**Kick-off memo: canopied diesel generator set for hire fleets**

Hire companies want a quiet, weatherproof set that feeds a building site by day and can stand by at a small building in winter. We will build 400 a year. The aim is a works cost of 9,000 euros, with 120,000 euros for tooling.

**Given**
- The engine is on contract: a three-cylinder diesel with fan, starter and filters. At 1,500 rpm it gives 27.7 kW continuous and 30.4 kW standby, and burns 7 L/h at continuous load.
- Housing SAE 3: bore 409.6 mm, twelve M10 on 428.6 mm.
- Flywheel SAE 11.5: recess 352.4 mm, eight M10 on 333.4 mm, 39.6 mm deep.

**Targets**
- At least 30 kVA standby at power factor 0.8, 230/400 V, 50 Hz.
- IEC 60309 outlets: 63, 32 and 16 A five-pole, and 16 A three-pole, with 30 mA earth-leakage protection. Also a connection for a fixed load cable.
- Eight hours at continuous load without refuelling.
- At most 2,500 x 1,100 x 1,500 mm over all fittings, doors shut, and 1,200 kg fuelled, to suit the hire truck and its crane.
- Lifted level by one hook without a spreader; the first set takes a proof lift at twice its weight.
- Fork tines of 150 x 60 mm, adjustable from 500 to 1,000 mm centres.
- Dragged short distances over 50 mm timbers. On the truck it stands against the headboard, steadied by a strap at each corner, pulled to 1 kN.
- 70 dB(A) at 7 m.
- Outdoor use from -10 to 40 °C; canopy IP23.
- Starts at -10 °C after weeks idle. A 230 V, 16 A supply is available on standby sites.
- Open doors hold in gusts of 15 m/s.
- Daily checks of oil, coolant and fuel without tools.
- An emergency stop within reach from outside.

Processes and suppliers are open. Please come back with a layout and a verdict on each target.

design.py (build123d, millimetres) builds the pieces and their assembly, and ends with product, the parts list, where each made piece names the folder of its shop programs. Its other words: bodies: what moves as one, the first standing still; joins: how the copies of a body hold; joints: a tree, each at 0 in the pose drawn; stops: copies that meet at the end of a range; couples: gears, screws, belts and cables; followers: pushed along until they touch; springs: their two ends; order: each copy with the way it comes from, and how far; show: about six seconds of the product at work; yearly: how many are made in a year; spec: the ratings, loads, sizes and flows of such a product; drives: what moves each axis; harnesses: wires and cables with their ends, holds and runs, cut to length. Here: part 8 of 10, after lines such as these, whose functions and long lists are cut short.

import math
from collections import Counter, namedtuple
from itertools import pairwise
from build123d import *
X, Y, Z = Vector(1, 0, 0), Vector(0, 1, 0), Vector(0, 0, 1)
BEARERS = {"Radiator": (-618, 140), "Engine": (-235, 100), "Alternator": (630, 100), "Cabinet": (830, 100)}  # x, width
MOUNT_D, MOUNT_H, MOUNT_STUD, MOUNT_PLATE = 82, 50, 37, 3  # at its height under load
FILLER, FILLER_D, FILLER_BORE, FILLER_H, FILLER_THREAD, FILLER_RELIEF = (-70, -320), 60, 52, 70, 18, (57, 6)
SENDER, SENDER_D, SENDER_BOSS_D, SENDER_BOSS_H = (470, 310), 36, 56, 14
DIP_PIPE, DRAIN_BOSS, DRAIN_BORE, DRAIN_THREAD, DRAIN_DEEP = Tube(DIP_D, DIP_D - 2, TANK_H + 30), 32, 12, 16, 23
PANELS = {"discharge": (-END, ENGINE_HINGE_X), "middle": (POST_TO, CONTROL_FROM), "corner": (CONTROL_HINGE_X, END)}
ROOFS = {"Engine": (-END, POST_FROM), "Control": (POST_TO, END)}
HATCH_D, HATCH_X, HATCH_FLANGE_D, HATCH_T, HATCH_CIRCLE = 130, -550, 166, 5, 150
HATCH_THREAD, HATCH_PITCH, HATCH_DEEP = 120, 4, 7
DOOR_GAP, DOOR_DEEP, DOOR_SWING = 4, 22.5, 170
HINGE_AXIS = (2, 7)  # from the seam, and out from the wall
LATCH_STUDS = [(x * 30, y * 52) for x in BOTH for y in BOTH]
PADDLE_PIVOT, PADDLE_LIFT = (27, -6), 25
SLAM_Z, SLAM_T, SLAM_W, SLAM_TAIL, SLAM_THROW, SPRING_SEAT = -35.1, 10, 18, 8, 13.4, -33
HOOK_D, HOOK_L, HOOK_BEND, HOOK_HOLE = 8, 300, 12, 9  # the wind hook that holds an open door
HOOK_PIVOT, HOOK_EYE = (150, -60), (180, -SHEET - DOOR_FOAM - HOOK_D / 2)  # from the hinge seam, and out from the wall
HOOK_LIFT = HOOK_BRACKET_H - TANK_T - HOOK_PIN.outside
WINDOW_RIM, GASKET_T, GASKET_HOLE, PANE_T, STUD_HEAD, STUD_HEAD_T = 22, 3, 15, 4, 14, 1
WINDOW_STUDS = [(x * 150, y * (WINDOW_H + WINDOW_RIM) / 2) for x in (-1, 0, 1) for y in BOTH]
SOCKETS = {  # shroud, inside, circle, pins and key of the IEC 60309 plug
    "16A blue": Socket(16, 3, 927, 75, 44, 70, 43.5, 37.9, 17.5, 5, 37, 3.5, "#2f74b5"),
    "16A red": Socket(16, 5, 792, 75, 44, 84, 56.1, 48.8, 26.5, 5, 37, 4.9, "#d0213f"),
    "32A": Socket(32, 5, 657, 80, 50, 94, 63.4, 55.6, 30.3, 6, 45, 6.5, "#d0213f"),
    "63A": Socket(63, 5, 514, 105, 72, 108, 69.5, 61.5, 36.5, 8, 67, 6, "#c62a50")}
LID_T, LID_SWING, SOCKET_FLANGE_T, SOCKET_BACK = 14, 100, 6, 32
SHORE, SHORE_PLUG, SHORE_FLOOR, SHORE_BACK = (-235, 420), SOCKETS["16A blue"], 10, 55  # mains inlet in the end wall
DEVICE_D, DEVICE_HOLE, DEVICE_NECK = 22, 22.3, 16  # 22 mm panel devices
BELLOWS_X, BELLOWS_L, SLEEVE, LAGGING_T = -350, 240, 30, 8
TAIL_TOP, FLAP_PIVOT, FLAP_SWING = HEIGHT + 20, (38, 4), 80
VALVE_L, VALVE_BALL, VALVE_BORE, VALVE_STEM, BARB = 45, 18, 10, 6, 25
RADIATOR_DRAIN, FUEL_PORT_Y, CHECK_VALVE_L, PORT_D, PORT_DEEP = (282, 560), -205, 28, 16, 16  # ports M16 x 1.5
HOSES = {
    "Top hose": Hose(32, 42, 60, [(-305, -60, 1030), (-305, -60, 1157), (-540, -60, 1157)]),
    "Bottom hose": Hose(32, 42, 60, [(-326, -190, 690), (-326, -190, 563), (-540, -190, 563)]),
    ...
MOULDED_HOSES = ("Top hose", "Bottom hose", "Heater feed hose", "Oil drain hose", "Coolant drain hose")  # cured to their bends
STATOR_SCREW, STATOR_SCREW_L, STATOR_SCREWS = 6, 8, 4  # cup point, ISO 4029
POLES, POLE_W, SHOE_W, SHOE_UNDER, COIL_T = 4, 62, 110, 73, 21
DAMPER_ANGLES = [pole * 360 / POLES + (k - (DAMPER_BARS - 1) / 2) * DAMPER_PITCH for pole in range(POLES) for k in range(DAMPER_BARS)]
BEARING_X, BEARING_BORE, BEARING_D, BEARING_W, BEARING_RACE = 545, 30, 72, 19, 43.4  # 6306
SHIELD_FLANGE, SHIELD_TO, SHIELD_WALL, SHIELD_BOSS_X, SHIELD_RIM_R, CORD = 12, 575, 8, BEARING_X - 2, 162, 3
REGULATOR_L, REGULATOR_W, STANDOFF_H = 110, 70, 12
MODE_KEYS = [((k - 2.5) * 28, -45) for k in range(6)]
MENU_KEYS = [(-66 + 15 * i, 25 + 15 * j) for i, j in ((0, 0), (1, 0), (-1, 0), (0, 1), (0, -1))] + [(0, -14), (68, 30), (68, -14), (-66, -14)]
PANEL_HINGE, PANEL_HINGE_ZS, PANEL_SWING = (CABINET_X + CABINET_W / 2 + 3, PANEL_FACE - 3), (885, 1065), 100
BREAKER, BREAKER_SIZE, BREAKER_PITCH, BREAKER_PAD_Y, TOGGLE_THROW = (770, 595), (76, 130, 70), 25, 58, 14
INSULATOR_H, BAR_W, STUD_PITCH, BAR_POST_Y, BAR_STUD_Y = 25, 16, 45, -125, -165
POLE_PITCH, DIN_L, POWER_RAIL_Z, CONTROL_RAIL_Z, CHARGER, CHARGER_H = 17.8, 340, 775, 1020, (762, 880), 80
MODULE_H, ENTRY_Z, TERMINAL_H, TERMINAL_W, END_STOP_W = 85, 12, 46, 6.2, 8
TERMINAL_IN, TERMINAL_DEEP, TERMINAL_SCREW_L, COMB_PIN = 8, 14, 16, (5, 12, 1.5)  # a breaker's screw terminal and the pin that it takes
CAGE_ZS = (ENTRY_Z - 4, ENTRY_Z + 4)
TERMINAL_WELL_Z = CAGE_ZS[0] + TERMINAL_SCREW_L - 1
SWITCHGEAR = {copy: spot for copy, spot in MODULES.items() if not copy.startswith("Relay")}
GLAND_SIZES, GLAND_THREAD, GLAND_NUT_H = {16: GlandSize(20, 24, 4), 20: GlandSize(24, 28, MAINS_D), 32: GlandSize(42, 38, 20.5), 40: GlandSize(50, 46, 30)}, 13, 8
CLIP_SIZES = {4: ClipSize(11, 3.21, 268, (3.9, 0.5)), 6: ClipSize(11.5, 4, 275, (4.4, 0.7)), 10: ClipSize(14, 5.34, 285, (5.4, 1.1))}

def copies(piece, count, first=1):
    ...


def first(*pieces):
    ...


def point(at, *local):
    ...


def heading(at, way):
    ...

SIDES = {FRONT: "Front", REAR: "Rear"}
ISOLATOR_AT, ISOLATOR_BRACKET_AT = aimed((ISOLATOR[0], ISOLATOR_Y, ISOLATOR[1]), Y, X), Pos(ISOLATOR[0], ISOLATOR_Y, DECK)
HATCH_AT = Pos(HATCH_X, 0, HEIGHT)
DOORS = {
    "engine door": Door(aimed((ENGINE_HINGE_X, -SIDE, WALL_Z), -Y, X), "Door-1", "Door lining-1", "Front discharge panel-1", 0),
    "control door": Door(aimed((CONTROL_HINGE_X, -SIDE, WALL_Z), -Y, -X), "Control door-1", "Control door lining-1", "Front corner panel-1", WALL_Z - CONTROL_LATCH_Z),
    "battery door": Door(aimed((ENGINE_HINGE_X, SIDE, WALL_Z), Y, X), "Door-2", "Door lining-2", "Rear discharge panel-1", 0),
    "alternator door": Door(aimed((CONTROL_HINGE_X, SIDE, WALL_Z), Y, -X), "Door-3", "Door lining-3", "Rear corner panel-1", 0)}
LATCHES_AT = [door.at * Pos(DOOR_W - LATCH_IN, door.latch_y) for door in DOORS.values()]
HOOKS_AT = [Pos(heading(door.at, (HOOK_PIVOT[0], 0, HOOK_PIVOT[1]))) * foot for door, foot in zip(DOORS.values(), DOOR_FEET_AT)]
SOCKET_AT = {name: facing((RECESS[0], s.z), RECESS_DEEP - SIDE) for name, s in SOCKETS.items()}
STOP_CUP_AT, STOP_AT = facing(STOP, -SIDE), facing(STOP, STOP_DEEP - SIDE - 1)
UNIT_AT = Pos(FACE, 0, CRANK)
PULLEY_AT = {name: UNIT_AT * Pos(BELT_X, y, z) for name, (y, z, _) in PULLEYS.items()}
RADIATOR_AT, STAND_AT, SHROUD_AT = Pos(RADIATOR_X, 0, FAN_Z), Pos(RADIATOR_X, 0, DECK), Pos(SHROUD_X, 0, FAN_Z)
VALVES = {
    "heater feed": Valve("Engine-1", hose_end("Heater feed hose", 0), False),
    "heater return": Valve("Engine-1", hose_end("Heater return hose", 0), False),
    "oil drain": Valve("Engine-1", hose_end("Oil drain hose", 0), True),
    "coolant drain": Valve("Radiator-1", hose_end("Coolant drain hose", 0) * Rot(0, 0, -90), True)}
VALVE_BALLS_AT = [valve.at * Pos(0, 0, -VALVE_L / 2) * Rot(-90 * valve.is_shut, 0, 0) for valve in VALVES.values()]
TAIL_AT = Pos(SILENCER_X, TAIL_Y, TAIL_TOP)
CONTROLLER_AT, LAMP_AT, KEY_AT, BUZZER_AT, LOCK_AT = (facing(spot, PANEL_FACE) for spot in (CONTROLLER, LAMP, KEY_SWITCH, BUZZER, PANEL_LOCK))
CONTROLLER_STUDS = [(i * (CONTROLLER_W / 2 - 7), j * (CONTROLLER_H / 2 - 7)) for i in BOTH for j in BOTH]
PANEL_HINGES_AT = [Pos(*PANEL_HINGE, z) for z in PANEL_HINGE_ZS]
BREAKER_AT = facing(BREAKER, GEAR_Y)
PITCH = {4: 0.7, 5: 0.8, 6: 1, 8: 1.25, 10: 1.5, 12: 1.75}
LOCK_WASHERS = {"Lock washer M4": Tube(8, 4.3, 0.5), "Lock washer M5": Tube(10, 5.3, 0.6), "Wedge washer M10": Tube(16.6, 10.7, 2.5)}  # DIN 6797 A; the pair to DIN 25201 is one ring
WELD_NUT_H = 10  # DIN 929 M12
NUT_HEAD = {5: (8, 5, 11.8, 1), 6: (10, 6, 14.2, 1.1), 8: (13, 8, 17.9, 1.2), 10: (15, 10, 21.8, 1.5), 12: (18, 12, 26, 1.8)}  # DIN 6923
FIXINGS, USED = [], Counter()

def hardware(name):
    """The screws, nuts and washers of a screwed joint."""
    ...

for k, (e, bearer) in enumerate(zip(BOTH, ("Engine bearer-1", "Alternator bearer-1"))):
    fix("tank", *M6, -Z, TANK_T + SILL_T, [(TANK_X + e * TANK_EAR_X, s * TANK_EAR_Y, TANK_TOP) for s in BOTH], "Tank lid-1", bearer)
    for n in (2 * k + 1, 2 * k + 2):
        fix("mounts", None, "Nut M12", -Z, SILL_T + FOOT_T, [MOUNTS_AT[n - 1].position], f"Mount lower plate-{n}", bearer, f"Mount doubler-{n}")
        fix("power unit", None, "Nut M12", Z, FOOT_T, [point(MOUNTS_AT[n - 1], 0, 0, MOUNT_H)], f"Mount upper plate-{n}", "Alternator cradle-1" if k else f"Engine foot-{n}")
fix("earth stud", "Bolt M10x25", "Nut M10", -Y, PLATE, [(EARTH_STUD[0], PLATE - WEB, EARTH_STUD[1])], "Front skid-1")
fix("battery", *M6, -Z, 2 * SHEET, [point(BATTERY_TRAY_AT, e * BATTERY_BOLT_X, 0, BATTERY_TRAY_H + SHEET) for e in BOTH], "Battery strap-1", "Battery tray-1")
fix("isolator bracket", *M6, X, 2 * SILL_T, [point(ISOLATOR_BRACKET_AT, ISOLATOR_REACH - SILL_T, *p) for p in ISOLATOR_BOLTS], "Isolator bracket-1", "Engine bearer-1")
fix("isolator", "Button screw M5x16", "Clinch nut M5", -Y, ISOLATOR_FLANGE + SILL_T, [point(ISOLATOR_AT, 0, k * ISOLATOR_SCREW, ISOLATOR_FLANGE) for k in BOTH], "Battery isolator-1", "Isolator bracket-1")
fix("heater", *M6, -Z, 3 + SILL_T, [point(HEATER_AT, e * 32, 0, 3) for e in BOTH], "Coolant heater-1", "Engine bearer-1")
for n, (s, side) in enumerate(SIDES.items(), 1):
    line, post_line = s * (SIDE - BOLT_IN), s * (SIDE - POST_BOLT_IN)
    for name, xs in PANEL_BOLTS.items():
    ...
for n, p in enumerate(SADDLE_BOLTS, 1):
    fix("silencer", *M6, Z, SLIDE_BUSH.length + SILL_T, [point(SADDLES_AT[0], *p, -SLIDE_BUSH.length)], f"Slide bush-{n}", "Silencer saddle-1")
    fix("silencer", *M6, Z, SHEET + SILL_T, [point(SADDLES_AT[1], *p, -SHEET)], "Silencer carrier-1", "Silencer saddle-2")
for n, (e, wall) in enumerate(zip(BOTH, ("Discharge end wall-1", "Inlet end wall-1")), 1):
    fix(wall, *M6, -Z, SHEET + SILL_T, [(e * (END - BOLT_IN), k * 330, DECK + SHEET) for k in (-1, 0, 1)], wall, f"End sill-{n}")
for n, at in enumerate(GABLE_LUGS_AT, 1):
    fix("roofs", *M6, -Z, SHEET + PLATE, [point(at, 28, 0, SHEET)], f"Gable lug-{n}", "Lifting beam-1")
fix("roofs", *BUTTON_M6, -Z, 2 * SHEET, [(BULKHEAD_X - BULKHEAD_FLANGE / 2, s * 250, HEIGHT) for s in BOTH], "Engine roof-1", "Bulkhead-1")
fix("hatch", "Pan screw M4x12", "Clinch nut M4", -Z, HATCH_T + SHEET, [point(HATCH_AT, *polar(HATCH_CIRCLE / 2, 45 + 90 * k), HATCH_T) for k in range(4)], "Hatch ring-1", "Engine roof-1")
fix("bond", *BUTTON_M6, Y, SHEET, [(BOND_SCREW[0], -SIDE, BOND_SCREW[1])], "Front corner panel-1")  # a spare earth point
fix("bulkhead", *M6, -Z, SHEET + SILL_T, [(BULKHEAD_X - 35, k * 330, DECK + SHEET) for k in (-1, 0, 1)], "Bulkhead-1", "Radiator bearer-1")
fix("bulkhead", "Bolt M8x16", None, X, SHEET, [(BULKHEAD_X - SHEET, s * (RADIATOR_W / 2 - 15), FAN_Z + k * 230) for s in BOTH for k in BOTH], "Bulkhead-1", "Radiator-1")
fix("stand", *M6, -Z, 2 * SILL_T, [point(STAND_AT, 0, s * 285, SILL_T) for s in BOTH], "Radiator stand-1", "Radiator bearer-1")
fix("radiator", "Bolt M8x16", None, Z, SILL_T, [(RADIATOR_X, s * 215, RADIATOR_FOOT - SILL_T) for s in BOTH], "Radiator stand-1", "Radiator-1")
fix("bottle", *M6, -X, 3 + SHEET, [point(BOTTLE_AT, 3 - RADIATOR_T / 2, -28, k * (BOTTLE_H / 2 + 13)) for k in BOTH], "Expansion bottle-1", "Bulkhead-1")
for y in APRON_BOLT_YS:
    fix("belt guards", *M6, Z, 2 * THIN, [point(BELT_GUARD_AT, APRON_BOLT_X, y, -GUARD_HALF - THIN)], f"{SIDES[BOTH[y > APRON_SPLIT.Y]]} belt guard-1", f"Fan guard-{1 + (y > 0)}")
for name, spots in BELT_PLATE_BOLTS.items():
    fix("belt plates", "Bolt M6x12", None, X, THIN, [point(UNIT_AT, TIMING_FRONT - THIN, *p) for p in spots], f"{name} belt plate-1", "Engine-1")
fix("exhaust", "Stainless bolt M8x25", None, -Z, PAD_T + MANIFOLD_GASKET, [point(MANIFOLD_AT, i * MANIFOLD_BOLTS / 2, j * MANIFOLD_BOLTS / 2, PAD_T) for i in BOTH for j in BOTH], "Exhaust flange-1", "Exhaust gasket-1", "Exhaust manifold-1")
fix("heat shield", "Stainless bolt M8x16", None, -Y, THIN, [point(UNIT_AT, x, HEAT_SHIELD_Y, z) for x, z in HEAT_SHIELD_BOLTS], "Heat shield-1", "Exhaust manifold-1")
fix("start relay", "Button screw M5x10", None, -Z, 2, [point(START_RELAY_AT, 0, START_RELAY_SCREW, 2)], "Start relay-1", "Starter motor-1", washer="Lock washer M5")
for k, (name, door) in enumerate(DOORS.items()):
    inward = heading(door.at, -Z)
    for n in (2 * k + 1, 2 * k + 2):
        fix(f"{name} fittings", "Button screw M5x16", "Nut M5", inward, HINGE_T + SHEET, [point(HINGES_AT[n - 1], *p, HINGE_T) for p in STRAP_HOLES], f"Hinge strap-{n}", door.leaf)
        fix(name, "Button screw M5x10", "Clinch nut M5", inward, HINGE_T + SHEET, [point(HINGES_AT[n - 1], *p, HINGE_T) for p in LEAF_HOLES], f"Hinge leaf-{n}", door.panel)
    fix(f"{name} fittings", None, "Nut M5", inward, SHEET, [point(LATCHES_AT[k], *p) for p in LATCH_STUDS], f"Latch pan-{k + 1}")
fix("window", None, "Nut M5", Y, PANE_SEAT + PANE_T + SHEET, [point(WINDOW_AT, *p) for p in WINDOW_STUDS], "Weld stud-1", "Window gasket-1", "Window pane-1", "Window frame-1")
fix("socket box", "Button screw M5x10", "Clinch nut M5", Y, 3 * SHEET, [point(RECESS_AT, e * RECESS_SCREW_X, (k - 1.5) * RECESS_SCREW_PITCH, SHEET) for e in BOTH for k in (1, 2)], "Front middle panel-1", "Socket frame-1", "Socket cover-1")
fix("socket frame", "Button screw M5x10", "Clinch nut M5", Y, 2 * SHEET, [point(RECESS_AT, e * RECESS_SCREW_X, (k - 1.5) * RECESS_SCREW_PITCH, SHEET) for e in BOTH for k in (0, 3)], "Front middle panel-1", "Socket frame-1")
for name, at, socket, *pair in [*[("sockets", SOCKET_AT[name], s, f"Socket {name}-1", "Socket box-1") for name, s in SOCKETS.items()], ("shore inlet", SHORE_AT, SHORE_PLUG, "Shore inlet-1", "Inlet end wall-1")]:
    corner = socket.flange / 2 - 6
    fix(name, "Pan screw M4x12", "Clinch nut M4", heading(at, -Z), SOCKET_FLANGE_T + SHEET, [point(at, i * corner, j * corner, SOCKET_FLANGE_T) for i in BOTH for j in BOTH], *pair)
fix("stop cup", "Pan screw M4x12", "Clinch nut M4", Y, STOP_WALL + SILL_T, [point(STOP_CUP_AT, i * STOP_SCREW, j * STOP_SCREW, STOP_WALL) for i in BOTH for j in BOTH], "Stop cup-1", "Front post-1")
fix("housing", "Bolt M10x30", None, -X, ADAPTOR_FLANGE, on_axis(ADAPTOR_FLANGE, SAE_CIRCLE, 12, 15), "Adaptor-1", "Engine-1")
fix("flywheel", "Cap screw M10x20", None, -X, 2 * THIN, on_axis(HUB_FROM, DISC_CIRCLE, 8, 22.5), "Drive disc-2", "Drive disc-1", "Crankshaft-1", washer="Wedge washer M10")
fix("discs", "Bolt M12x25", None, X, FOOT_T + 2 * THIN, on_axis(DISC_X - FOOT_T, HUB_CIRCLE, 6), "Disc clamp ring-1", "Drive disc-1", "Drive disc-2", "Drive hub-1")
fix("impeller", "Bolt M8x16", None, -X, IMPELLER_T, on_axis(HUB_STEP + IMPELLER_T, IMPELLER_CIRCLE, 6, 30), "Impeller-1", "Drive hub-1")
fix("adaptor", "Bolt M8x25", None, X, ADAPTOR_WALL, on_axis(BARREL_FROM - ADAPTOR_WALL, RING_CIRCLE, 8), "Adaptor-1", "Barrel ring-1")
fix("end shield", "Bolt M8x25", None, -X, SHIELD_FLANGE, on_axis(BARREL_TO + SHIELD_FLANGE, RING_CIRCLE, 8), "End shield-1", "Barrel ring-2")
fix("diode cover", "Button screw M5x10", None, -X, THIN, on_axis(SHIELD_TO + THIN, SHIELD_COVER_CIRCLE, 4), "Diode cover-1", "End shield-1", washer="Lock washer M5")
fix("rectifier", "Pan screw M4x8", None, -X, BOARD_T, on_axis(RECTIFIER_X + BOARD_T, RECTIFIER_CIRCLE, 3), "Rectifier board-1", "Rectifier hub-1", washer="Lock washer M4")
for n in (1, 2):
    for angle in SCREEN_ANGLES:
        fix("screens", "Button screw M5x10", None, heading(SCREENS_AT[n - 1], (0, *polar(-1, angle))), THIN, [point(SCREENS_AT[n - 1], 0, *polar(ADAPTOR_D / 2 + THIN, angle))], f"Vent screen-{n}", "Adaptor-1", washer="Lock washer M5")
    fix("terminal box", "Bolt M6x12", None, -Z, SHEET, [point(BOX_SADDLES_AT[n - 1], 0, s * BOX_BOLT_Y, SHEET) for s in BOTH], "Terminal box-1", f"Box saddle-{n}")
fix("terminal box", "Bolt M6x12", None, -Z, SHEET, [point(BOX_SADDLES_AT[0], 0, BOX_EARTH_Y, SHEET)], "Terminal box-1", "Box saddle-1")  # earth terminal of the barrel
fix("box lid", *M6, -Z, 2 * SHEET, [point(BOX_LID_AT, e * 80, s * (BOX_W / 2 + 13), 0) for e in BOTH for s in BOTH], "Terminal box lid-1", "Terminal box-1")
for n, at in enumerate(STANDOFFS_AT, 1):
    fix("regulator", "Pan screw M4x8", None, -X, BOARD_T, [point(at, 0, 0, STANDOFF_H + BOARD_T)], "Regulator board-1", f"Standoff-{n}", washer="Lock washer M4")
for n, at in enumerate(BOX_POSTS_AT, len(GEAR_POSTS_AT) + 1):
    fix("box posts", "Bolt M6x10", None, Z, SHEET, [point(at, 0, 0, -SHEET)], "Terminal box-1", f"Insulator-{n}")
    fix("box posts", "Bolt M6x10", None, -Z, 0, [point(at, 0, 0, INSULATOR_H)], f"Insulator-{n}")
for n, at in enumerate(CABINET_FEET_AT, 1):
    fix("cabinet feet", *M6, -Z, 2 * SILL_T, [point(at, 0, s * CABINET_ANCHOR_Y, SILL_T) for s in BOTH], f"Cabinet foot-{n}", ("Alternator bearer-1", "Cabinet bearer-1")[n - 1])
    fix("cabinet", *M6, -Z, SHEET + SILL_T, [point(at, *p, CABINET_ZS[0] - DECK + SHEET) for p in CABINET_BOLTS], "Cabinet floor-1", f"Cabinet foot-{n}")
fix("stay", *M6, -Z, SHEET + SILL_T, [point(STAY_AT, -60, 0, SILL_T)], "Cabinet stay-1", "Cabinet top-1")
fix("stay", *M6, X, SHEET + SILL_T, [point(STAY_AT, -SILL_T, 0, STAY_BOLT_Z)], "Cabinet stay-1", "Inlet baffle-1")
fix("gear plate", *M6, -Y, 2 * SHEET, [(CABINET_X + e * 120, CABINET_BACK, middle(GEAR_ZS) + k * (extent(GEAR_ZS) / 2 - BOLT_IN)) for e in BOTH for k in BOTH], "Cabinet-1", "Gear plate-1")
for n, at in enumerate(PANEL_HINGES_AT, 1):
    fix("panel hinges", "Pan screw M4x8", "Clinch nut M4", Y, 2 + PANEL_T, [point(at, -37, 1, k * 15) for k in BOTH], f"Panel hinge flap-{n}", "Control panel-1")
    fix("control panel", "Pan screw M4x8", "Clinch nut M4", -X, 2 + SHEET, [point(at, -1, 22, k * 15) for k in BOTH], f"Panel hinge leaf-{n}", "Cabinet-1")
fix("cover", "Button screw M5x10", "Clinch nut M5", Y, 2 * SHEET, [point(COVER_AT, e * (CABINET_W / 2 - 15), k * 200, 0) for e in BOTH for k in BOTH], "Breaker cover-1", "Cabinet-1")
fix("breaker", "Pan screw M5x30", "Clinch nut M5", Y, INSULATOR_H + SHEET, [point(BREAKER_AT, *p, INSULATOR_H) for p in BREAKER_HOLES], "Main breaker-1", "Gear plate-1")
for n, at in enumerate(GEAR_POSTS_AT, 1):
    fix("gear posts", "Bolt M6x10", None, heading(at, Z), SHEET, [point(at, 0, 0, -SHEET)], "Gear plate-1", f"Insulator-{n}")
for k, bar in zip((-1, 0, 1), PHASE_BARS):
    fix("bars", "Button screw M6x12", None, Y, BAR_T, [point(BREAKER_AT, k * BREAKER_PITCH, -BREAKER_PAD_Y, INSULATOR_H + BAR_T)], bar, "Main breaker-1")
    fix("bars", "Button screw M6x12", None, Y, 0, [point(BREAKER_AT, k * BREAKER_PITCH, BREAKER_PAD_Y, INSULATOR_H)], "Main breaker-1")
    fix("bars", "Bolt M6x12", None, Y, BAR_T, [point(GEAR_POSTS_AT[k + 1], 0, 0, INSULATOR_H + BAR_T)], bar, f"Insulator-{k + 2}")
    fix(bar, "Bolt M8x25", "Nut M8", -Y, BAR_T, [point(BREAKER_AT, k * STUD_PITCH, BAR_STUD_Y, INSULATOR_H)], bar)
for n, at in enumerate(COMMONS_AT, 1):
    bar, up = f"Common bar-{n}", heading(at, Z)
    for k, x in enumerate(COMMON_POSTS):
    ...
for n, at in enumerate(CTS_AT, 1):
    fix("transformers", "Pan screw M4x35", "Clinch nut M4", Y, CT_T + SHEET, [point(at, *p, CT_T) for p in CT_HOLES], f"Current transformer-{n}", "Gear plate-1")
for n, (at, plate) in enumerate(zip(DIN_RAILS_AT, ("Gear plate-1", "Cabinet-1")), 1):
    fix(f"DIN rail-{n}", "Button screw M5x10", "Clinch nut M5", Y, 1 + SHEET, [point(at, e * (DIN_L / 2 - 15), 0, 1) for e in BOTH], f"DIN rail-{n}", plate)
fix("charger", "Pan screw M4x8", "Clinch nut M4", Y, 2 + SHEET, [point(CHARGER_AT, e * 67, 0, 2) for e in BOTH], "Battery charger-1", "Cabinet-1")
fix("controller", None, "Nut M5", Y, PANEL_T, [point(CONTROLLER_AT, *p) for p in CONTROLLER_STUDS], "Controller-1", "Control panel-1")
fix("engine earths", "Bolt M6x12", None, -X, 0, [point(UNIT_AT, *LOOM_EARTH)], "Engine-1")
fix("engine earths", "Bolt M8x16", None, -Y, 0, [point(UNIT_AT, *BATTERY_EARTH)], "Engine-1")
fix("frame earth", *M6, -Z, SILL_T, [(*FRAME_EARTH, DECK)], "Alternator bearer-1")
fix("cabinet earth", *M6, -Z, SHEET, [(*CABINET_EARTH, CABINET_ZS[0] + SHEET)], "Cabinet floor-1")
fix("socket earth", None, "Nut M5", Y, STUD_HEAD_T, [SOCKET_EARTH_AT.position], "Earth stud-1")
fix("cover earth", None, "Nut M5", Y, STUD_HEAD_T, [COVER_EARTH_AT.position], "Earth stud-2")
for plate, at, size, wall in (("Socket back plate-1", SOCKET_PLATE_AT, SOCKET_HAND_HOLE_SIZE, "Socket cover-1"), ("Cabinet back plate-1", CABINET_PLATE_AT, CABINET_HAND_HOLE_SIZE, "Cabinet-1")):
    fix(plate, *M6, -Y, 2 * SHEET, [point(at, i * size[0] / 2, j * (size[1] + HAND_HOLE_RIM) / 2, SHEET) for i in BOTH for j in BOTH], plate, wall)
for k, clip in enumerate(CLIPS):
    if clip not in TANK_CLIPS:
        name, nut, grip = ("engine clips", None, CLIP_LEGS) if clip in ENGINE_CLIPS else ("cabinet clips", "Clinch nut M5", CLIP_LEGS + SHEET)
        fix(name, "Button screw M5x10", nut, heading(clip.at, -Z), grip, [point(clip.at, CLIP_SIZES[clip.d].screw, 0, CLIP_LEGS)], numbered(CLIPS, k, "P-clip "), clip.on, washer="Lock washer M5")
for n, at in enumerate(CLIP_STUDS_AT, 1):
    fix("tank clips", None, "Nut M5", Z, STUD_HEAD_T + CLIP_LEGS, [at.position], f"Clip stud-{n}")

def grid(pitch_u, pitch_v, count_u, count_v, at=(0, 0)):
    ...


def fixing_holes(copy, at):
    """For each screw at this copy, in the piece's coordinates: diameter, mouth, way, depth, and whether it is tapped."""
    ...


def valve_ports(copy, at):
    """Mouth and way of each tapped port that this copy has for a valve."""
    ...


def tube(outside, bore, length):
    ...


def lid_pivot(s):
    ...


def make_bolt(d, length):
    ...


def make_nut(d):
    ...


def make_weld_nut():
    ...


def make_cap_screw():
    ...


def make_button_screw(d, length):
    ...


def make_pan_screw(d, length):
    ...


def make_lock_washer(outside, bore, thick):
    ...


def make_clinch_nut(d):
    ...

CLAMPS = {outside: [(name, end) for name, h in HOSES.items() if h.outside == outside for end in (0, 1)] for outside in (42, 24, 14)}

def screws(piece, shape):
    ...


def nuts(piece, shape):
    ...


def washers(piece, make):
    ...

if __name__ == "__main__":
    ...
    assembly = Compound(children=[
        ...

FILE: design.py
        *screws("Stainless bolt M8x16", make_bolt(8, 16)),  # Stainless bolt M8x16
        *screws("Cap screw M10x20", make_cap_screw()),  # Cap screw M10x20
        *screws("Button screw M5x10", make_button_screw(5, 10)),  # Button screw M5x10
        *screws("Button screw M5x16", make_button_screw(5, 16)),  # Button screw M5x16
        *screws("Button screw M6x12", make_button_screw(6, 12)),  # Button screw M6x12
        *screws("Pan screw M4x8", make_pan_screw(4, 8)),  # Pan screw M4x8
        *screws("Pan screw M4x12", make_pan_screw(4, 12)),  # Pan screw M4x12
        *screws("Pan screw M4x35", make_pan_screw(4, 35)),  # Pan screw M4x35
        *screws("Pan screw M5x30", make_pan_screw(5, 30)),  # Pan screw M5x30
        *washers("Lock washer M4", make_lock_washer),  # Lock washer M4
        *washers("Lock washer M5", make_lock_washer),  # Lock washer M5
        *washers("Wedge washer M10", tube),  # Wedge washer M10
        *nuts("Nut M5", make_nut(5)),  # Nut M5
        *nuts("Nut M8", make_nut(8)),  # Nut M8
        *nuts("Nut M10", make_nut(10)),  # Nut M10
        *nuts("Nut M12", make_nut(12)),  # Nut M12
        *nuts("Weld nut M12", make_weld_nut()),  # Weld nut M12
        *nuts("Clinch nut M4", make_clinch_nut(4)),  # Clinch nut M4
        *nuts("Clinch nut M5", make_clinch_nut(5)),  # Clinch nut M5
        *nuts("Clinch nut M6", make_clinch_nut(6)),  # Clinch nut M6
    ])


# ---- Pieces
GREY, BLACK, ENGINE_PAINT, HOT_PAINT = "#c6ccc0 paint", "#22252b paint", "#2f4358 paint", "#8d8f91 paint"
S235, S355, DC01 = "mild steel S235", "structural steel S355", "steel DC01"
DIESEL = "diesel engine, 3 cylinders, 3.3 L, 30.4 kW at 1500 rpm, SAE 3 / 11.5, with 12 V starter, charge alternator, fan and filters"
HINGE, LATCH = "stainless strap hinge 105 x 72 with stop at 170 degrees", "stainless paddle slam latch 130 x 120, keyed, sprung bolt"
MOUNT, STOP_BUTTON = "captive anti-vibration mount 82 x 50 M12, 470 N/mm, snubbed at 2 mm every way, two studs 37 mm", "emergency stop button 22 mm, 40 mm head, twist release"
GENSET_CONTROLLER, PANEL_LOCK_UNIT = "generator set controller with display, 12 V 5 W", "wing-knob cam lock 16 x 10, cranked cam"
MAIN_BREAKER, KEY_UNIT = "moulded-case breaker 3-pole 125 A frame, 50 A trip, 25 kA", "panel key switch 22 mm, 2 positions, maintained"
ISOLATOR_UNIT = "battery isolator switch 12 V 250 A, 1000 A for 5 s, M10 studs, with key"
HATCH = f"screw-in deck plate for a {HATCH_D} mm hole, smooth lid, with its seals and two-pin key"
BOLT_GRADES = {"Bolt": ("class 8.8, zinc plated", "steel, class 8.8", "zinc steel"), "Stainless bolt": ("A2-70", "stainless steel 304", "stainless steel")}
WASHER_KINDS = {"Lock washer": ("toothed lock washer", "DIN 6797 A"), "Wedge washer": ("wedge-locking washer pair", "DIN 25201")}
BALL_VALVE, EXHAUST_WRAP = "mini ball valve DN 10, M16 x 1.5 to hose tail 16", "glass-fibre exhaust wrap, 550 C"


def made(material, finish, *names):
    return {name: {"folder": name.lower().replace(" ", "_"), "material": material, "finish": finish} for name in names}


def bought(what, material, finish, grams, **more):
    return {"bought": what, "material": material, "finish": finish, "grams": grams, **more}


def thread(male, d, pitch, start, end):
    """start and end are points, or heights on the z axis."""
    start, end = (list(p) if isinstance(p, (Vector, tuple)) else [0, 0, p] for p in (start, end))
    return {"male": male, "d": d, "pitch": pitch, "from": start, "to": end}


def tapped(copy, at):
    holes = [thread(False, d, PITCH[d], mouth, mouth + way * depth) for d, mouth, way, depth, is_tapped in fixing_holes(copy, at) if is_tapped]
    return holes + [thread(False, PORT_D, 1.5, mouth, mouth + way * PORT_DEEP) for mouth, way in valve_ports(copy, at)]


def fastener(name):
    kind, size = name.rsplit(" ", 1)
    d, length = (int(n or 0) for n in size[1:].partition("x")[::2])
    if kind in BOLT_GRADES:
        (grade, *stuff), grams = BOLT_GRADES[kind], round({6: 4.7, 8: 9.2, 10: 14.7, 12: 22.9}[d] + 0.00617 * d * d * length, 1)
        return bought(f"serrated hex flange bolt M{d} x {length}, {grade}, DIN 6921", *stuff, grams, threads=[thread(True, d, PITCH[d], 0, -length)])
    if name in LOCK_WASHERS:
        (outside, bore, thick), (what, standard) = LOCK_WASHERS[name], WASHER_KINDS[kind]
        return bought(f"{what} {bore} x {outside} x {thick} for M{d}, zinc plated, {standard}", "spring steel", "zinc steel", round((outside ** 2 - bore ** 2) * thick / 180, 1))
    if kind == "Nut":
        grams = {5: 2.1, 8: 7.9, 10: 13, 12: 22.3}[d]
        return bought(f"serrated flange nut M{d}, class 8, zinc plated, DIN 6923", "steel, class 8", "zinc steel", grams, threads=[thread(False, d, PITCH[d], 0, NUT_HEAD[d][1])])
    if kind == "Weld nut":
        return bought(f"hexagon weld nut M{d}, plain steel, DIN 929", "steel", "steel", 15, threads=[thread(False, d, PITCH[d], 0, WELD_NUT_H)])
    if kind == "Button screw":
        return {"bought": f"ISO7380 {size}", "finish": "zinc steel"}
    return {"bought": {"Cap screw": "ISO4762", "Pan screw": "ISO7045", "Clinch nut": "CLINCH"}[kind] + " " + size}


HOSE_RUBBER = {name: "NBR" if "Fuel" in name or "drain" in name else "EPDM" for name in HOSES}
DEVICE_THREAD = [thread(True, DEVICE_D, 1.5, 4 - DEVICE_NECK, -0.5)]
P_CLIP = "P-clip {} mm, band 12 wide, silicone-lined steel, M5"
PIECES = {
    **made(S235, BLACK, "Front skid", "Rear skid", "Skid nose", "Skid gusset", "Fork sleeve", "Cable sleeve", "Oil drain pipe", "Coolant drain pipe", "Front sill", "Rear sill", "End sill", "Post anchor",
           *[f"{name} bearer" for name in BEARERS], "Mount doubler", "Tank shell", "Tank end", "Tank lid", "Filler neck", "Sender boss", "Dip pipe", "Drain boss",
           "Engine foot", "Foot rib", "Radiator stand", "Cabinet foot", "Cabinet stay", "Isolator bracket", "Barrel", "Barrel ring", "Barrel lug", "Lead tube", "Alternator cradle", "Box saddle"),
    **made(S235, "steel", "Tank baffle"),
    **made(S235, "zinc steel", "Disc clamp ring"),
    **made(S355, "zinc steel", "Wind hook"),
    **made(S235, HOT_PAINT, "Exhaust flange", "Exhaust pipe", "Silencer shell", "Silencer end", "Silencer baffle", "Silencer core", "Silencer inlet", "Tail pipe", "Silencer saddle"),
    **made(S355, GREY, "Lifting beam", "Beam cap", "Lifting eye"),
    **made(S235, GREY, "Front post", "Rear post", "Post pad", "Beam rib", "Cable duct"),
    **made(DC01, BLACK, "Engine floor", "Inlet floor", "Door threshold", "Hook bracket", "Battery tray", "Battery strap", "Fan shroud", "Fan guard", "Front belt guard", "Rear belt guard",
           "Lower belt plate", "Upper belt plate", "Vent screen", "Diode cover", "Terminal box", "Terminal box lid"),
    **made(DC01, GREY, *[f"{side} {name} panel" for side in SIDES.values() for name in PANELS], *[f"{side} {name.lower()} rail" for side in SIDES.values() for name in ROOFS],
           "Discharge end wall", "Inlet end wall", "Louvre blade", "Inlet baffle", "Bulkhead", "Engine roof", "Control roof", "End gable", "Inner gable", "Gable lug", "Silencer carrier",
           "Door", "Control door", "Door header", "Door jamb", "Hook eye", "Window frame", "Socket frame", "Socket box", "Socket cover", "Socket back plate",
           "Cabinet", "Cabinet floor", "Cabinet top", "Cabinet back plate", "Gland plate", "Breaker cover", "Control panel"),
    **made("galvanised steel DX51D", "zinc steel", "Gear plate"),
    **made("stainless steel 430", "stainless steel", "Heat shield"),
    **made("foam", "black foam", "Discharge lining", "Jamb lining", "Middle lining", "End wall lining", "Baffle lining", "Engine roof lining", "Control roof lining", "Door lining", "Control door lining"),
    **made("foam", "black rubber", "Window gasket"),
    **made("acrylic", "clear", "Window pane"),
    **made("ASA", "#2b2b2b plastic", "Stop cup"),
    **made("electrical steel M400-50A", "steel", "Stator core", "Rotor core", "Exciter armature"),
    **made("electrical steel M800-65A", "steel", "Exciter stator"),  # its flux is steady, and this grade keeps the magnetism that the voltage builds up from
    **made("copper winding", "copper", "Stator winding", "Field coil", "Exciter coil", "Armature winding"),
    **made("cast iron", BLACK, "Adaptor"),
    **made("pultruded GRP", "#b9b27a plastic", "Coil wedge"),
    **made("aluminium A356", BLACK, "End shield"),
    **made("aluminium A356", "aluminium", "Impeller"),
    **made("aluminium 1350", "aluminium", "Damper bar", "Damper plate"),
    **made("steel C45", "steel", "Rotor shaft"),
    **made("steel C45", "blackened steel", "Drive hub", "Rectifier hub"),
    **made("spring steel", "blackened steel", "Drive disc"),
    **made("FR4", "green", "Regulator board", "Rectifier board"),
    **made("copper ETP", "tin", "Outer phase bar", "Middle phase bar", "Common bar", "Neutral link"),

    "Engine": bought(DIESEL, "cast iron", ENGINE_PAINT, 250000, threads=tapped("Engine-1", UNIT_AT)),
    "Crankshaft": bought(DIESEL, "steel", "steel", 66000, threads=tapped("Crankshaft-1", UNIT_AT)),
    "Fan pulley": bought(DIESEL, "cast iron", BLACK, 2500),
    "Radiator fan": bought(DIESEL, "PA6-GF30", "black plastic", 1300),
    "Charge alternator": bought(DIESEL, "aluminium", "aluminium", 4200),
    "Charge pulley": bought(DIESEL, "steel", "zinc steel", 600),
    "Fan belt": bought(DIESEL, "rubber", "black rubber", 140, flexible=True),
    "Starter motor": bought(DIESEL, "steel", "zinc steel", 6500, threads=tapped("Starter motor-1", UNIT_AT)),
    "Start relay": bought("fused automotive relay 12 V 50 A, coil 0.15 A, with tab and 30 A blade fuse", "PA6-GF30 V0", "black plastic", 48),
    "Exhaust manifold": bought(DIESEL, "cast iron", "cast iron", 5500, threads=tapped("Exhaust manifold-1", UNIT_AT)),
    "Injection pump": bought(DIESEL, "aluminium", "aluminium", 5500),
    "Water separator": bought(DIESEL, "aluminium", "aluminium", 800, threads=tapped("Water separator-1", UNIT_AT)),
    "Lift pump": bought(DIESEL, "aluminium", "aluminium", 600),
    "Fuel filter": bought(DIESEL, "steel", "white paint", 800),
    "Oil filter": bought(DIESEL, "steel", "white paint", 1600),
    "Air cleaner": bought(DIESEL, "PP", "black plastic", 3200),
    "Radiator": bought("engine radiator, core 530 x 530 x 50, 18 kW, cap 1 bar", "aluminium", BLACK, 12000, threads=tapped("Radiator-1", RADIATOR_AT)),
    "Expansion bottle": bought("coolant expansion bottle 1.2 L with vented cap", "PP", "white plastic", 190),
    "Coolant heater": bought("coolant heater 230 V 500 W with thermostat and thermal fuse", "aluminium", "aluminium", 800),
    "Ball valve": bought(BALL_VALVE, "brass", "brass", 140, threads=[thread(True, PORT_D, 1.5, -VALVE_L, -VALVE_L - 12)]),
    "Valve ball": bought(BALL_VALVE, "brass", "red paint", 28),
    "Fuel check valve": bought("non-return valve for diesel, hose tail 8 to M16 x 1.5, opens at 0.03 bar", "brass", "brass", 100, threads=[thread(True, PORT_D, 1.5, 0, -12)]),
    **{name: bought(f"{'moulded ' * (name in MOULDED_HOSES)}{HOSE_RUBBER[name]} hose {h.bore} x {h.outside}, {name.lower()}", f"rubber {HOSE_RUBBER[name]}", "black rubber",
                    round(sum(math.dist(*run) for run in pairwise(h.points)) * (h.outside ** 2 - h.bore ** 2) / 1000), flexible=True) for name, h in HOSES.items()},
    **{f"Hose clip {d}": bought(f"worm-drive hose clip for {d} mm, DIN 3017", "stainless steel", "stainless steel", 8 + d // 3) for d in CLAMPS},
    "Exhaust bellows": bought(f"exhaust bellows DN 50 x {BELLOWS_L} with sleeves", "stainless steel 304", "stainless steel", 640),
    "Exhaust gasket": bought("exhaust flange gasket 51 bore, four holes on 66, graphite on steel", "graphite", "#4a4a4a paint", 25),
    "Exhaust clip": bought("exhaust band clip for 54 mm", "stainless steel", "stainless steel", 40),
    "Slide bush": bought("stainless spacer ring 9 x 6.4 x 2.2", "stainless steel 304", "stainless steel", 0.6),
    "Exhaust lagging": bought(EXHAUST_WRAP, "glass fabric", "#d9d4c4 fabric", 300, flexible=True),
    "Bellows jacket": bought(EXHAUST_WRAP, "glass fabric", "#d9d4c4 fabric", 260, flexible=True),
    "Rain cap collar": bought("exhaust rain cap 51 mm with clip", "zinc steel", "zinc steel", 65),
    "Rain cap flap": bought("exhaust rain cap 51 mm with clip", "zinc steel", "zinc steel", 55),
    "Mount lower plate": bought(MOUNT, "zinc steel", "zinc steel", 440, threads=[thread(True, 12, PITCH[12], 0, -MOUNT_STUD)]),
    "Mount rubber": bought(MOUNT, "rubber, 55 shore a", "black rubber", 116, flexible=True),
    "Mount upper plate": bought(MOUNT, "zinc steel", "zinc steel", 330, threads=[thread(True, 12, PITCH[12], MOUNT_H, MOUNT_H + MOUNT_STUD)]),
    "Battery": bought("lead-acid starter battery 12 V 60 Ah, 242 x 175 x 190", "PP", "#303236 plastic", 14500),
    "Battery pad": bought("EPDM sponge strip 20 x 12, self-adhesive, 160 long", "foam", "black rubber", 6.8),
    "Battery isolator": bought(ISOLATOR_UNIT, "PA6-GF30 V0", "black plastic", 190),
    "Isolator key": bought(ISOLATOR_UNIT, "PA6", "red plastic", 14),
    "Shore inlet": bought("IEC 60309 panel inlet 16 A 3-pole 230 V, IP44, closed back", "PA6", f"{SHORE_PLUG.colour} plastic", 190),
    "Shore cap": bought("push-on cap for an IEC 60309 plug 16 A 3-pole", "rubber EPDM", "black rubber", 28, flexible=True),
    "Filler cap": bought("vented fuel cap M60 x 2", "PA6", "black plastic", 70, threads=[thread(False, FILLER_D, 2, 0, -16)]),
    "Level sender": bought("fuel level sender 12 V, 150 long, M36 x 1.5", "stainless steel", "stainless steel", 260, threads=[thread(True, SENDER_D, 1.5, 0, -12)]),
    "Drain plug": bought("screw plug DIN908 M16x1.5, steel, hexagon socket 8", "steel", "blackened steel", 24, threads=[thread(True, 16, 1.5, 0, -12)]),
    "Drain seal": bought("flat sealing ring DIN 7603 16 x 22 x 1.5, copper, for M16", "copper", "copper", 2.3),
    "Sender seal": bought("flat sealing ring DIN 7603 36 x 42 x 2, copper, for M36", "copper", "copper", 6.4),
    "Hatch ring": bought(HATCH, "PA6", "black plastic", 70, threads=[thread(False, HATCH_THREAD, HATCH_PITCH, HATCH_T, -HATCH_DEEP)]),
    "Coolant hatch": bought(HATCH, "PA6", "black plastic", 125, threads=[thread(True, HATCH_THREAD, HATCH_PITCH, HATCH_T, -HATCH_DEEP)]),
    "Trough seal": bought("self-levelling polyurethane joint sealant", "cast polyurethane", "#b9beb4 plastic", 55),
    "Door seal": bought("EPDM sponge strip 16 x 8, self-adhesive, 2.6 m", "foam", "black rubber", 60),
    "Hinge leaf": bought(HINGE, "stainless steel", "chrome", 90),
    "Hinge strap": bought(HINGE, "stainless steel", "chrome", 95),
    "Latch pan": bought(LATCH, "stainless steel", "stainless steel", 380, threads=[thread(True, 5, PITCH[5], (*p, 0), (*p, -10)) for p in LATCH_STUDS]),
    "Latch paddle": bought(LATCH, "stainless steel", "chrome", 110),
    "Latch bolt": bought(LATCH, "stainless steel", "stainless steel", 70),
    "Latch spring": bought(LATCH, "stainless spring steel", "stainless steel", 2),
    "Hook pin": bought("slotted spring pin ISO 8752 3 x 16, heavy duty, 6.32 kN", "spring steel", "oiled spring steel", 0.5, flexible=True),
    **{f"Socket {part}{name}": bought(f"IEC 60309 panel socket {s.amps} A {s.poles}-pole {230 if s.poles == 3 else 400} V, IP67, sprung lid", "PA6", f"{colour} plastic", round(share * s.ring ** 2))
       for name, s in SOCKETS.items() for part, colour, share in (("", s.colour, 0.035), ("lid ", s.colour, 0.004), ("ring ", "#a9adb0" if s.amps == 63 else "#eceeee", 0.003))},
    "Stop legend": bought("yellow legend disc 60 mm for a 22 mm button", "PC", "#e8b53a plastic", 3),
    "Emergency stop body": bought(STOP_BUTTON, "PA6", "black plastic", 14, threads=DEVICE_THREAD),
    "Emergency stop head": bought(STOP_BUTTON, "PA6", "red plastic", 14),
    "Emergency stop contacts": bought(STOP_BUTTON, "PA6", "grey plastic", 28),
    "Ring nut M22": bought("fixing ring M22 x 1.5", "PA6", "grey plastic", 4, threads=[thread(False, DEVICE_D, 1.5, 0, -6)]),
    "Stator screw": bought(f"cup point set screw M{STATOR_SCREW} x {STATOR_SCREW_L}, 45H, with locking patch, ISO 4029", "steel", "blackened steel", 1.1, threads=[thread(True, STATOR_SCREW, PITCH[STATOR_SCREW], 0, STATOR_SCREW_L)]),
    "Field bush": bought("rubber lead bush for a 10 hole, 13 long", "silicone rubber", "black rubber", 1.5, flexible=True),
    "Hub key": bought("parallel key DIN 6885 A 16 x 10 x 56", "steel C45", "steel", 66),
    "Bearing inner ring": {"bought": "BEARING 6306"},
    "Bearing outer ring": {"bought": "BEARING 6306"},
    "Bearing O-ring": {"bought": f"ORING {BEARING_D}x{CORD}"},
    "Wave washer": bought("wave spring washer for bearing 6306, 71.6 x 61 x 0.7, 140 N", "spring steel", "bright steel", 6),
    "Standoff": {"bought": f"STANDOFF M4x{STANDOFF_H}"},
    **dict.fromkeys(("Weld stud", "Earth stud", "Clip stud"), bought("projection weld screw M5 x 15, flat head 14, steel 4.8", "steel", "steel", 3.4, threads=[thread(True, 5, PITCH[5], STUD_HEAD_T, 16)])),
    "Pane washer": {"bought": "ISO7089 M5"},
    "Panel hinge leaf": bought("steel butt hinge 50 with stop", "steel", "zinc steel", 30),
    "Panel hinge flap": bought("steel butt hinge 50 with stop", "steel", "zinc steel", 25),
    "Lock barrel": bought(PANEL_LOCK_UNIT, "zinc", "black paint", 16, threads=[thread(True, 16, 1, 0, -10)]),
    "Lock plug": bought(PANEL_LOCK_UNIT, "zinc", "black paint", 25),
    "Lock cam": bought(PANEL_LOCK_UNIT, "zinc steel", "zinc steel", 13),
    "Lock nut": bought(PANEL_LOCK_UNIT, "zinc steel", "zinc steel", 8, threads=[thread(False, 16, 1, 0, -6)]),
    "Controller": bought(GENSET_CONTROLLER, "PC V0", "#2c3942 plastic", 500, threads=[thread(True, 5, PITCH[5], (*p, 0), (*p, -10)) for p in CONTROLLER_STUDS]),
    "Controller display": bought(GENSET_CONTROLLER, "glass", "#6f908c plastic", 20),
    "Controller mode key": bought(GENSET_CONTROLLER, "PC V0", "#d8dcdc plastic", 1),
    "Controller menu key": bought(GENSET_CONTROLLER, "PC V0", "#9aa5aa plastic", 1),
    "Alarm lamp": bought("signal lamp 22 mm, LED, 12 V AC/DC, red, screw terminals", "PC", "#701820 plastic", 15, threads=DEVICE_THREAD),
    "Buzzer": bought("panel buzzer 22 mm, 12 V", "PA6", "black plastic", 20, threads=DEVICE_THREAD),
    "Key switch": bought(KEY_UNIT, "PA6", "black plastic", 20, threads=DEVICE_THREAD),
    "Switch key": bought(KEY_UNIT, "brass", "black plastic", 14),
    "Key switch contacts": bought(KEY_UNIT, "PA6", "grey plastic", 24),
    "Main breaker": bought(MAIN_BREAKER, "BMC", "dark grey plastic", 650, threads=tapped("Main breaker-1", BREAKER_AT)),
    "Breaker toggle": bought(MAIN_BREAKER, "BMC", "black plastic", 8),
    "Insulator": bought("busbar insulator 25 high M6", "BMC", "#a3281e plastic", 28, threads=[thread(False, 6, 1, 0, 9), thread(False, 6, 1, INSULATOR_H, INSULATOR_H - 11)]),
    "Current transformer": bought("current transformer 60/5, window 24", "PC V0 with iron and copper", "black plastic", 277),
    "DIN rail": bought("DIN rail 35 x 7.5, EN 60715, 340 long", "zinc steel", "zinc steel", 115),
    **{name: bought(what, "PA6-GF30 V0", "light grey plastic", grams) for name, what, grams in (
        ("Earth leakage switch", "residual current switch 4-pole 63 A 30 mA 400 V", 380), *[(f"Breaker {amps}A", f"modular breaker 4-pole C{amps} 400 V, 6 kA", 272) for amps in (63, 32, 16)],
        ("Double pole breaker", "modular breaker 2-pole C16 230 V, 6 kA", 136), ("Single pole breaker", "modular breaker 1-pole C16 230 V, 6 kA", 70), ("Sensing breaker", "modular breaker 3-pole C2 400 V, 6 kA", 204),
        ("Shore breaker", "residual current breaker 2-pole C10 30 mA 230 V, 6 kA", 190), ("Relay", "rail relay 12 V 30 A", 70), ("Rail terminal", "screw terminal for a 35 rail, 4 mm2, 32 A", 9), ("End stop", "end stop for a 35 rail, 8 wide", 8))},
    "Terminal screw": bought(f"terminal screw M5 x {TERMINAL_SCREW_L}, cross recess, comes with its modular device", "steel", "zinc steel", 3.5, threads=[thread(True, 5, PITCH[5], 0, -TERMINAL_SCREW_L)]),
    "Comb busbar": bought("insulated comb busbar 4-pole 16 mm2 80 A, 18 pins", "copper in PVC", "light grey plastic", 290),
    **{f"{name} clamp": bought(f"battery post clamp, {name.lower()}, for 35 mm2, insulated{fuse}", "brass", f"{colour} plastic", grams)
       for name, colour, fuse, grams in (("Plus", "red", ", with strip fuses of 20 A and 40 A to M5 studs", 180), ("Minus", "black", "", 120))},
    **{f"Gland M{d}": bought(f"cable gland M{d} x 1.5, nylon, IP68", "PA6", "black plastic", 2 * d - 25, threads=[thread(True, d, 1.5, 0, -GLAND_THREAD)]) for d in GLAND_SIZES},
    **{f"Gland nut M{d}": bought(f"gland locknut M{d} x 1.5, nylon", "PA6", "black plastic", d // 5, threads=[thread(False, d, 1.5, 0, -GLAND_NUT_H)]) for d in GLAND_SIZES},
    **{f"P-clip {d}": bought(P_CLIP.format(d), "zinc steel", "zinc steel", size.grams[0]) for d, size in CLIP_SIZES.items()},
    **{f"P-clip liner {d}": bought(P_CLIP.format(d), "silicone rubber", "black rubber", size.grams[1], flexible=True) for d, size in CLIP_SIZES.items()},
    "Tie mount": bought("self-adhesive cable tie mount 19 x 19", "PA6", "white plastic", 1),
    "Battery charger": bought("battery charger 230 V to 12 V 5 A 70 W", "aluminium", "aluminium", 480),
    "Grommet": bought("open cable grommet, hole 40, bore 32, sheet 1.9", "rubber", "black rubber", 6),
    **{name: fastener(name) for name in USED if name}}
for name, threads in {
        "Filler neck": [thread(True, FILLER_D, 2, FILLER_H, FILLER_H - 18)], "Sender boss": [thread(False, SENDER_D, 1.5, SENDER_BOSS_H, 0)],
        "Drain boss": [thread(False, 16, 1.5, (0, -DRAIN_BOSS / 2, 0), (0, 0, 0))]}.items():
    PIECES[name]["threads"] = threads
for copy, (_, _, poles) in SWITCHGEAR.items():
    PIECES[copy.rpartition("-")[0]]["threads"] = [thread(False, 5, PITCH[5], (*p, TERMINAL_WELL_Z), (*p, CAGE_ZS[1])) for p in grid(POLE_PITCH, 0, poles, 1, (0, TERMINAL_IN - MODULE_H / 2))]
PIECES["Door threshold"]["folder"] = PIECES["Door header"]["folder"] = "door_stop"
PIECES["Oil drain pipe"]["folder"] = PIECES["Coolant drain pipe"]["folder"] = "drain_pipe"


# ---- Bodies and joints
def joint(name, kind, on, at, place, axis, limits=None, **more):
    """A joint that moves the body of the same name; place and axis are given in the frame at."""
    return {"name": name, "type": kind, "on": on, "moves": name, "at": list(point(at, *place)), "axis": list(heading(at, axis)), **({"range": limits} if limits else {}), **more}


def stops(name, limits, *pair):
    return [{"joint": name, "at": limit, "between": list(pair)} for limit in limits]


def hooked_angles():
    """How far the door and its wind hook have turned when the hook's tip is over the eye."""
    pivot, eye = (Vector(spot) - Vector(HINGE_AXIS) for spot in (HOOK_PIVOT, HOOK_EYE))
    spread = math.degrees(math.acos((pivot.length ** 2 + eye.length ** 2 - HOOK_L ** 2) / (2 * pivot.length * eye.length)))
    door = spread - pivot.get_angle(eye)
    return round(door, 2), round((eye.rotate(Axis.Z, door) - pivot).get_angle(X), 2)


DOOR_HOOKED, HOOK_SWING = hooked_angles()
HOOK_TURNS = {name: math.copysign(HOOK_SWING, heading(door.at, -Y).Z) for name, door in DOORS.items()}
ENGINE_COPIES = first(*[name for name, piece in PIECES.items() if piece.get("bought") == DIESEL])
CONTROLLER_COPIES = first("Controller", "Controller display") + copies("Controller mode key", len(MODE_KEYS)) + copies("Controller menu key", len(MENU_KEYS))

BODIES = {
    "frame": ["Front skid-1"],  # with the engine and alternator, which float on their rubber mounts
    "crank": first("Crankshaft", "Rotor shaft", "Hub key", "Drive hub", "Disc clamp ring", "Impeller", "Rotor core", "Exciter armature", "Armature winding", "Rectifier hub", "Rectifier board", "Bearing inner ring")
    + copies("Drive disc", 2) + copies("Field coil", POLES) + copies("Coil wedge", 2 * POLES) + copies("Damper plate", 2) + copies("Damper bar", len(DAMPER_ANGLES))
    + [copy for name in ("flywheel", "discs", "impeller", "rectifier") for copy in hardware(name)],
    "fan": first("Fan pulley", "Radiator fan"),
    "charge alternator": first("Charge pulley"),
    "stop button": first("Emergency stop head"),
    "rain flap": first("Rain cap flap"),
    "coolant hatch": first("Coolant hatch"),
    "main breaker": first("Breaker toggle"),
    "battery isolator": first("Isolator key"),
    "control panel": first("Control panel", "Alarm lamp", "Buzzer", "Key switch", "Key switch contacts", "Lock barrel", "Lock nut") + CONTROLLER_COPIES + copies("Ring nut M22", 3, 2) + copies("Panel hinge flap", 2) + hardware("controller"),
    "panel lock": first("Lock plug", "Lock cam"),
    "key": first("Switch key")}
JOINTS = [
    joint("crank", "hinge", "frame", UNIT_AT, (0, 0, 0), X),
    joint("fan", "hinge", "frame", PULLEY_AT["fan"], (0, 0, 0), X),
    joint("charge alternator", "hinge", "frame", PULLEY_AT["charger"], (0, 0, 0), X),
    joint("stop button", "slide", "frame", STOP_AT, (0, 0, 0), -Z, [0, 5], holds_by=first("Emergency stop head", "Emergency stop body")),
    joint("rain flap", "hinge", "frame", TAIL_AT, (FLAP_PIVOT[0], 0, FLAP_PIVOT[1]), Y, [0, FLAP_SWING], holds_by="load"),
    joint("coolant hatch", "screw", "frame", HATCH_AT, (0, 0, 0), Z, [0, 360 * (HATCH_T + HATCH_DEEP) / HATCH_PITCH], pitch=HATCH_PITCH, comes_out=True),
    joint("main breaker", "slide", "frame", BREAKER_AT, (0, 0, BREAKER_SIZE[2]), Y, [0, TOGGLE_THROW], holds_by=first("Breaker toggle", "Main breaker")),
    joint("battery isolator", "hinge", "frame", ISOLATOR_AT, (0, 0, 0), Z, [0, 90], holds_by=first("Isolator key", "Battery isolator")),
    joint("control panel", "hinge", "frame", PANEL_HINGES_AT[0], (0, 0, 0), Z, [0, PANEL_SWING], after={"control door paddle": PADDLE_LIFT, "control door": DOOR_SWING, "panel lock": 90}, holds_by="hand"),
    joint("panel lock", "hinge", "control panel", LOCK_AT, (0, 0, 0), Z, [0, 90], holds_by=first("Lock plug", "Lock barrel")),
    joint("key", "hinge", "control panel", KEY_AT, (0, 0, 0), -Z, [0, 90], holds_by=first("Switch key", "Key switch"))]
STOPS = [
    *stops("stop button", [0, 5], "Emergency stop head-1", "Emergency stop body-1"),
    *stops("rain flap", [0], "Rain cap flap-1", "Tail pipe-1"), *stops("rain flap", [FLAP_SWING], "Rain cap flap-1", "Rain cap collar-1"),
    *stops("main breaker", [0, TOGGLE_THROW], "Breaker toggle-1", "Main breaker-1"),
    *stops("coolant hatch", [0], "Coolant hatch-1", "Hatch ring-1"),
    *stops("control panel", [0], "Control panel-1", "Cabinet-1"), *stops("control panel", [PANEL_SWING], "Panel hinge flap-1", "Panel hinge leaf-1")]
FOLLOWERS, SPRINGS = [], []
for n, ((name, door), latch) in enumerate(zip(DOORS.items(), LATCHES_AT), 1):
    paddle, bolt, hook = f"{name} paddle", f"{name} bolt", f"{name} hook"
    BODIES[name] = [door.leaf, door.lining, f"Hook eye-{n}", f"Latch pan-{n}", f"Latch spring-{n}", *copies("Hinge strap", 2, 2 * n - 1), *hardware(f"{name} fittings")]
    BODIES[paddle], BODIES[bolt], BODIES[hook] = [f"Latch paddle-{n}"], [f"Latch bolt-{n}"], [f"Wind hook-{n}", f"Hook pin-{n}"]
    JOINTS += [
        joint(name, "hinge", "frame", door.at, (HINGE_AXIS[0], 0, HINGE_AXIS[1]), -Y, [0, DOOR_SWING], after={paddle: PADDLE_LIFT}, holds_by="hand"),
        joint(paddle, "hinge", name, latch, (PADDLE_PIVOT[0], 0, PADDLE_PIVOT[1]), Y, [0, PADDLE_LIFT], holds_by="hand"),
        joint(bolt, "slide", name, latch, (SLAM_TAIL, 0, SLAM_Z), -X, [0, SLAM_THROW]),
        joint(hook, "turn-slide", "frame", HOOKS_AT[n - 1], (0, 0, 0), Z, {"slide": [0, HOOK_LIFT], "turn": sorted((0, HOOK_TURNS[name]))}, after={paddle: PADDLE_LIFT, name: DOOR_HOOKED, f"{hook}.slide": HOOK_LIFT}, holds_by="hand")]
    STOPS += stops(f"{hook}.slide", [0], f"Hook pin-{n}", f"{SIDES[round(heading(door.at, Z).Y)]} sill-1") + stops(f"{hook}.slide", [HOOK_LIFT], f"Hook pin-{n}", f"Hook bracket-{2 * n - 1}")
    STOPS += stops(name, [DOOR_SWING], f"Hinge strap-{2 * n}", f"Hinge leaf-{2 * n}") + stops(name, [0], door.leaf, f"Door seal-{n}") + stops(paddle, [0, PADDLE_LIFT], f"Latch paddle-{n}", f"Latch pan-{n}")
    FOLLOWERS.append({"joint": bolt, "between": [f"Latch bolt-{n}", f"Latch paddle-{n}"], "toward": -1})
    SPRINGS.append({"copy": f"Latch spring-{n}", "from": [name, list(point(latch, SPRING_SEAT, 0, SLAM_Z))], "to": [bolt, list(point(latch, SLAM_TAIL, 0, SLAM_Z))]})
BODIES["control door"] += first("Window gasket", "Window pane", "Window frame") + copies("Weld stud", len(WINDOW_STUDS)) + copies("Pane washer", len(WINDOW_STUDS)) + hardware("window")
for name, socket in SOCKETS.items():
    BODIES[f"lid {name}"] = first(f"Socket lid {name}", f"Socket ring {name}")
    JOINTS.append(joint(f"lid {name}", "hinge", "frame", SOCKET_AT[name], (0, *lid_pivot(socket)), -X, [0, LID_SWING], holds_by="hand"))  # its own spring shuts it and its ring turns to lock it
    STOPS += stops(f"lid {name}", [0, LID_SWING], *first(f"Socket lid {name}", f"Socket {name}"))
VALVE_TURNS = {name: [0, 90] if valve.is_shut else [-90, 0] for name, valve in VALVES.items()}  # shut, open
for n, (name, at) in enumerate(zip(VALVES, VALVE_BALLS_AT), 1):
    BODIES[name] = [f"Valve ball-{n}"]
    JOINTS.append(joint(name, "hinge", "frame", at, (0, 0, 0), X, VALVE_TURNS[name], holds_by=[f"Valve ball-{n}", f"Ball valve-{n}"]))


# ---- Order of assembly, and the joins that its steps make
JOINS = []
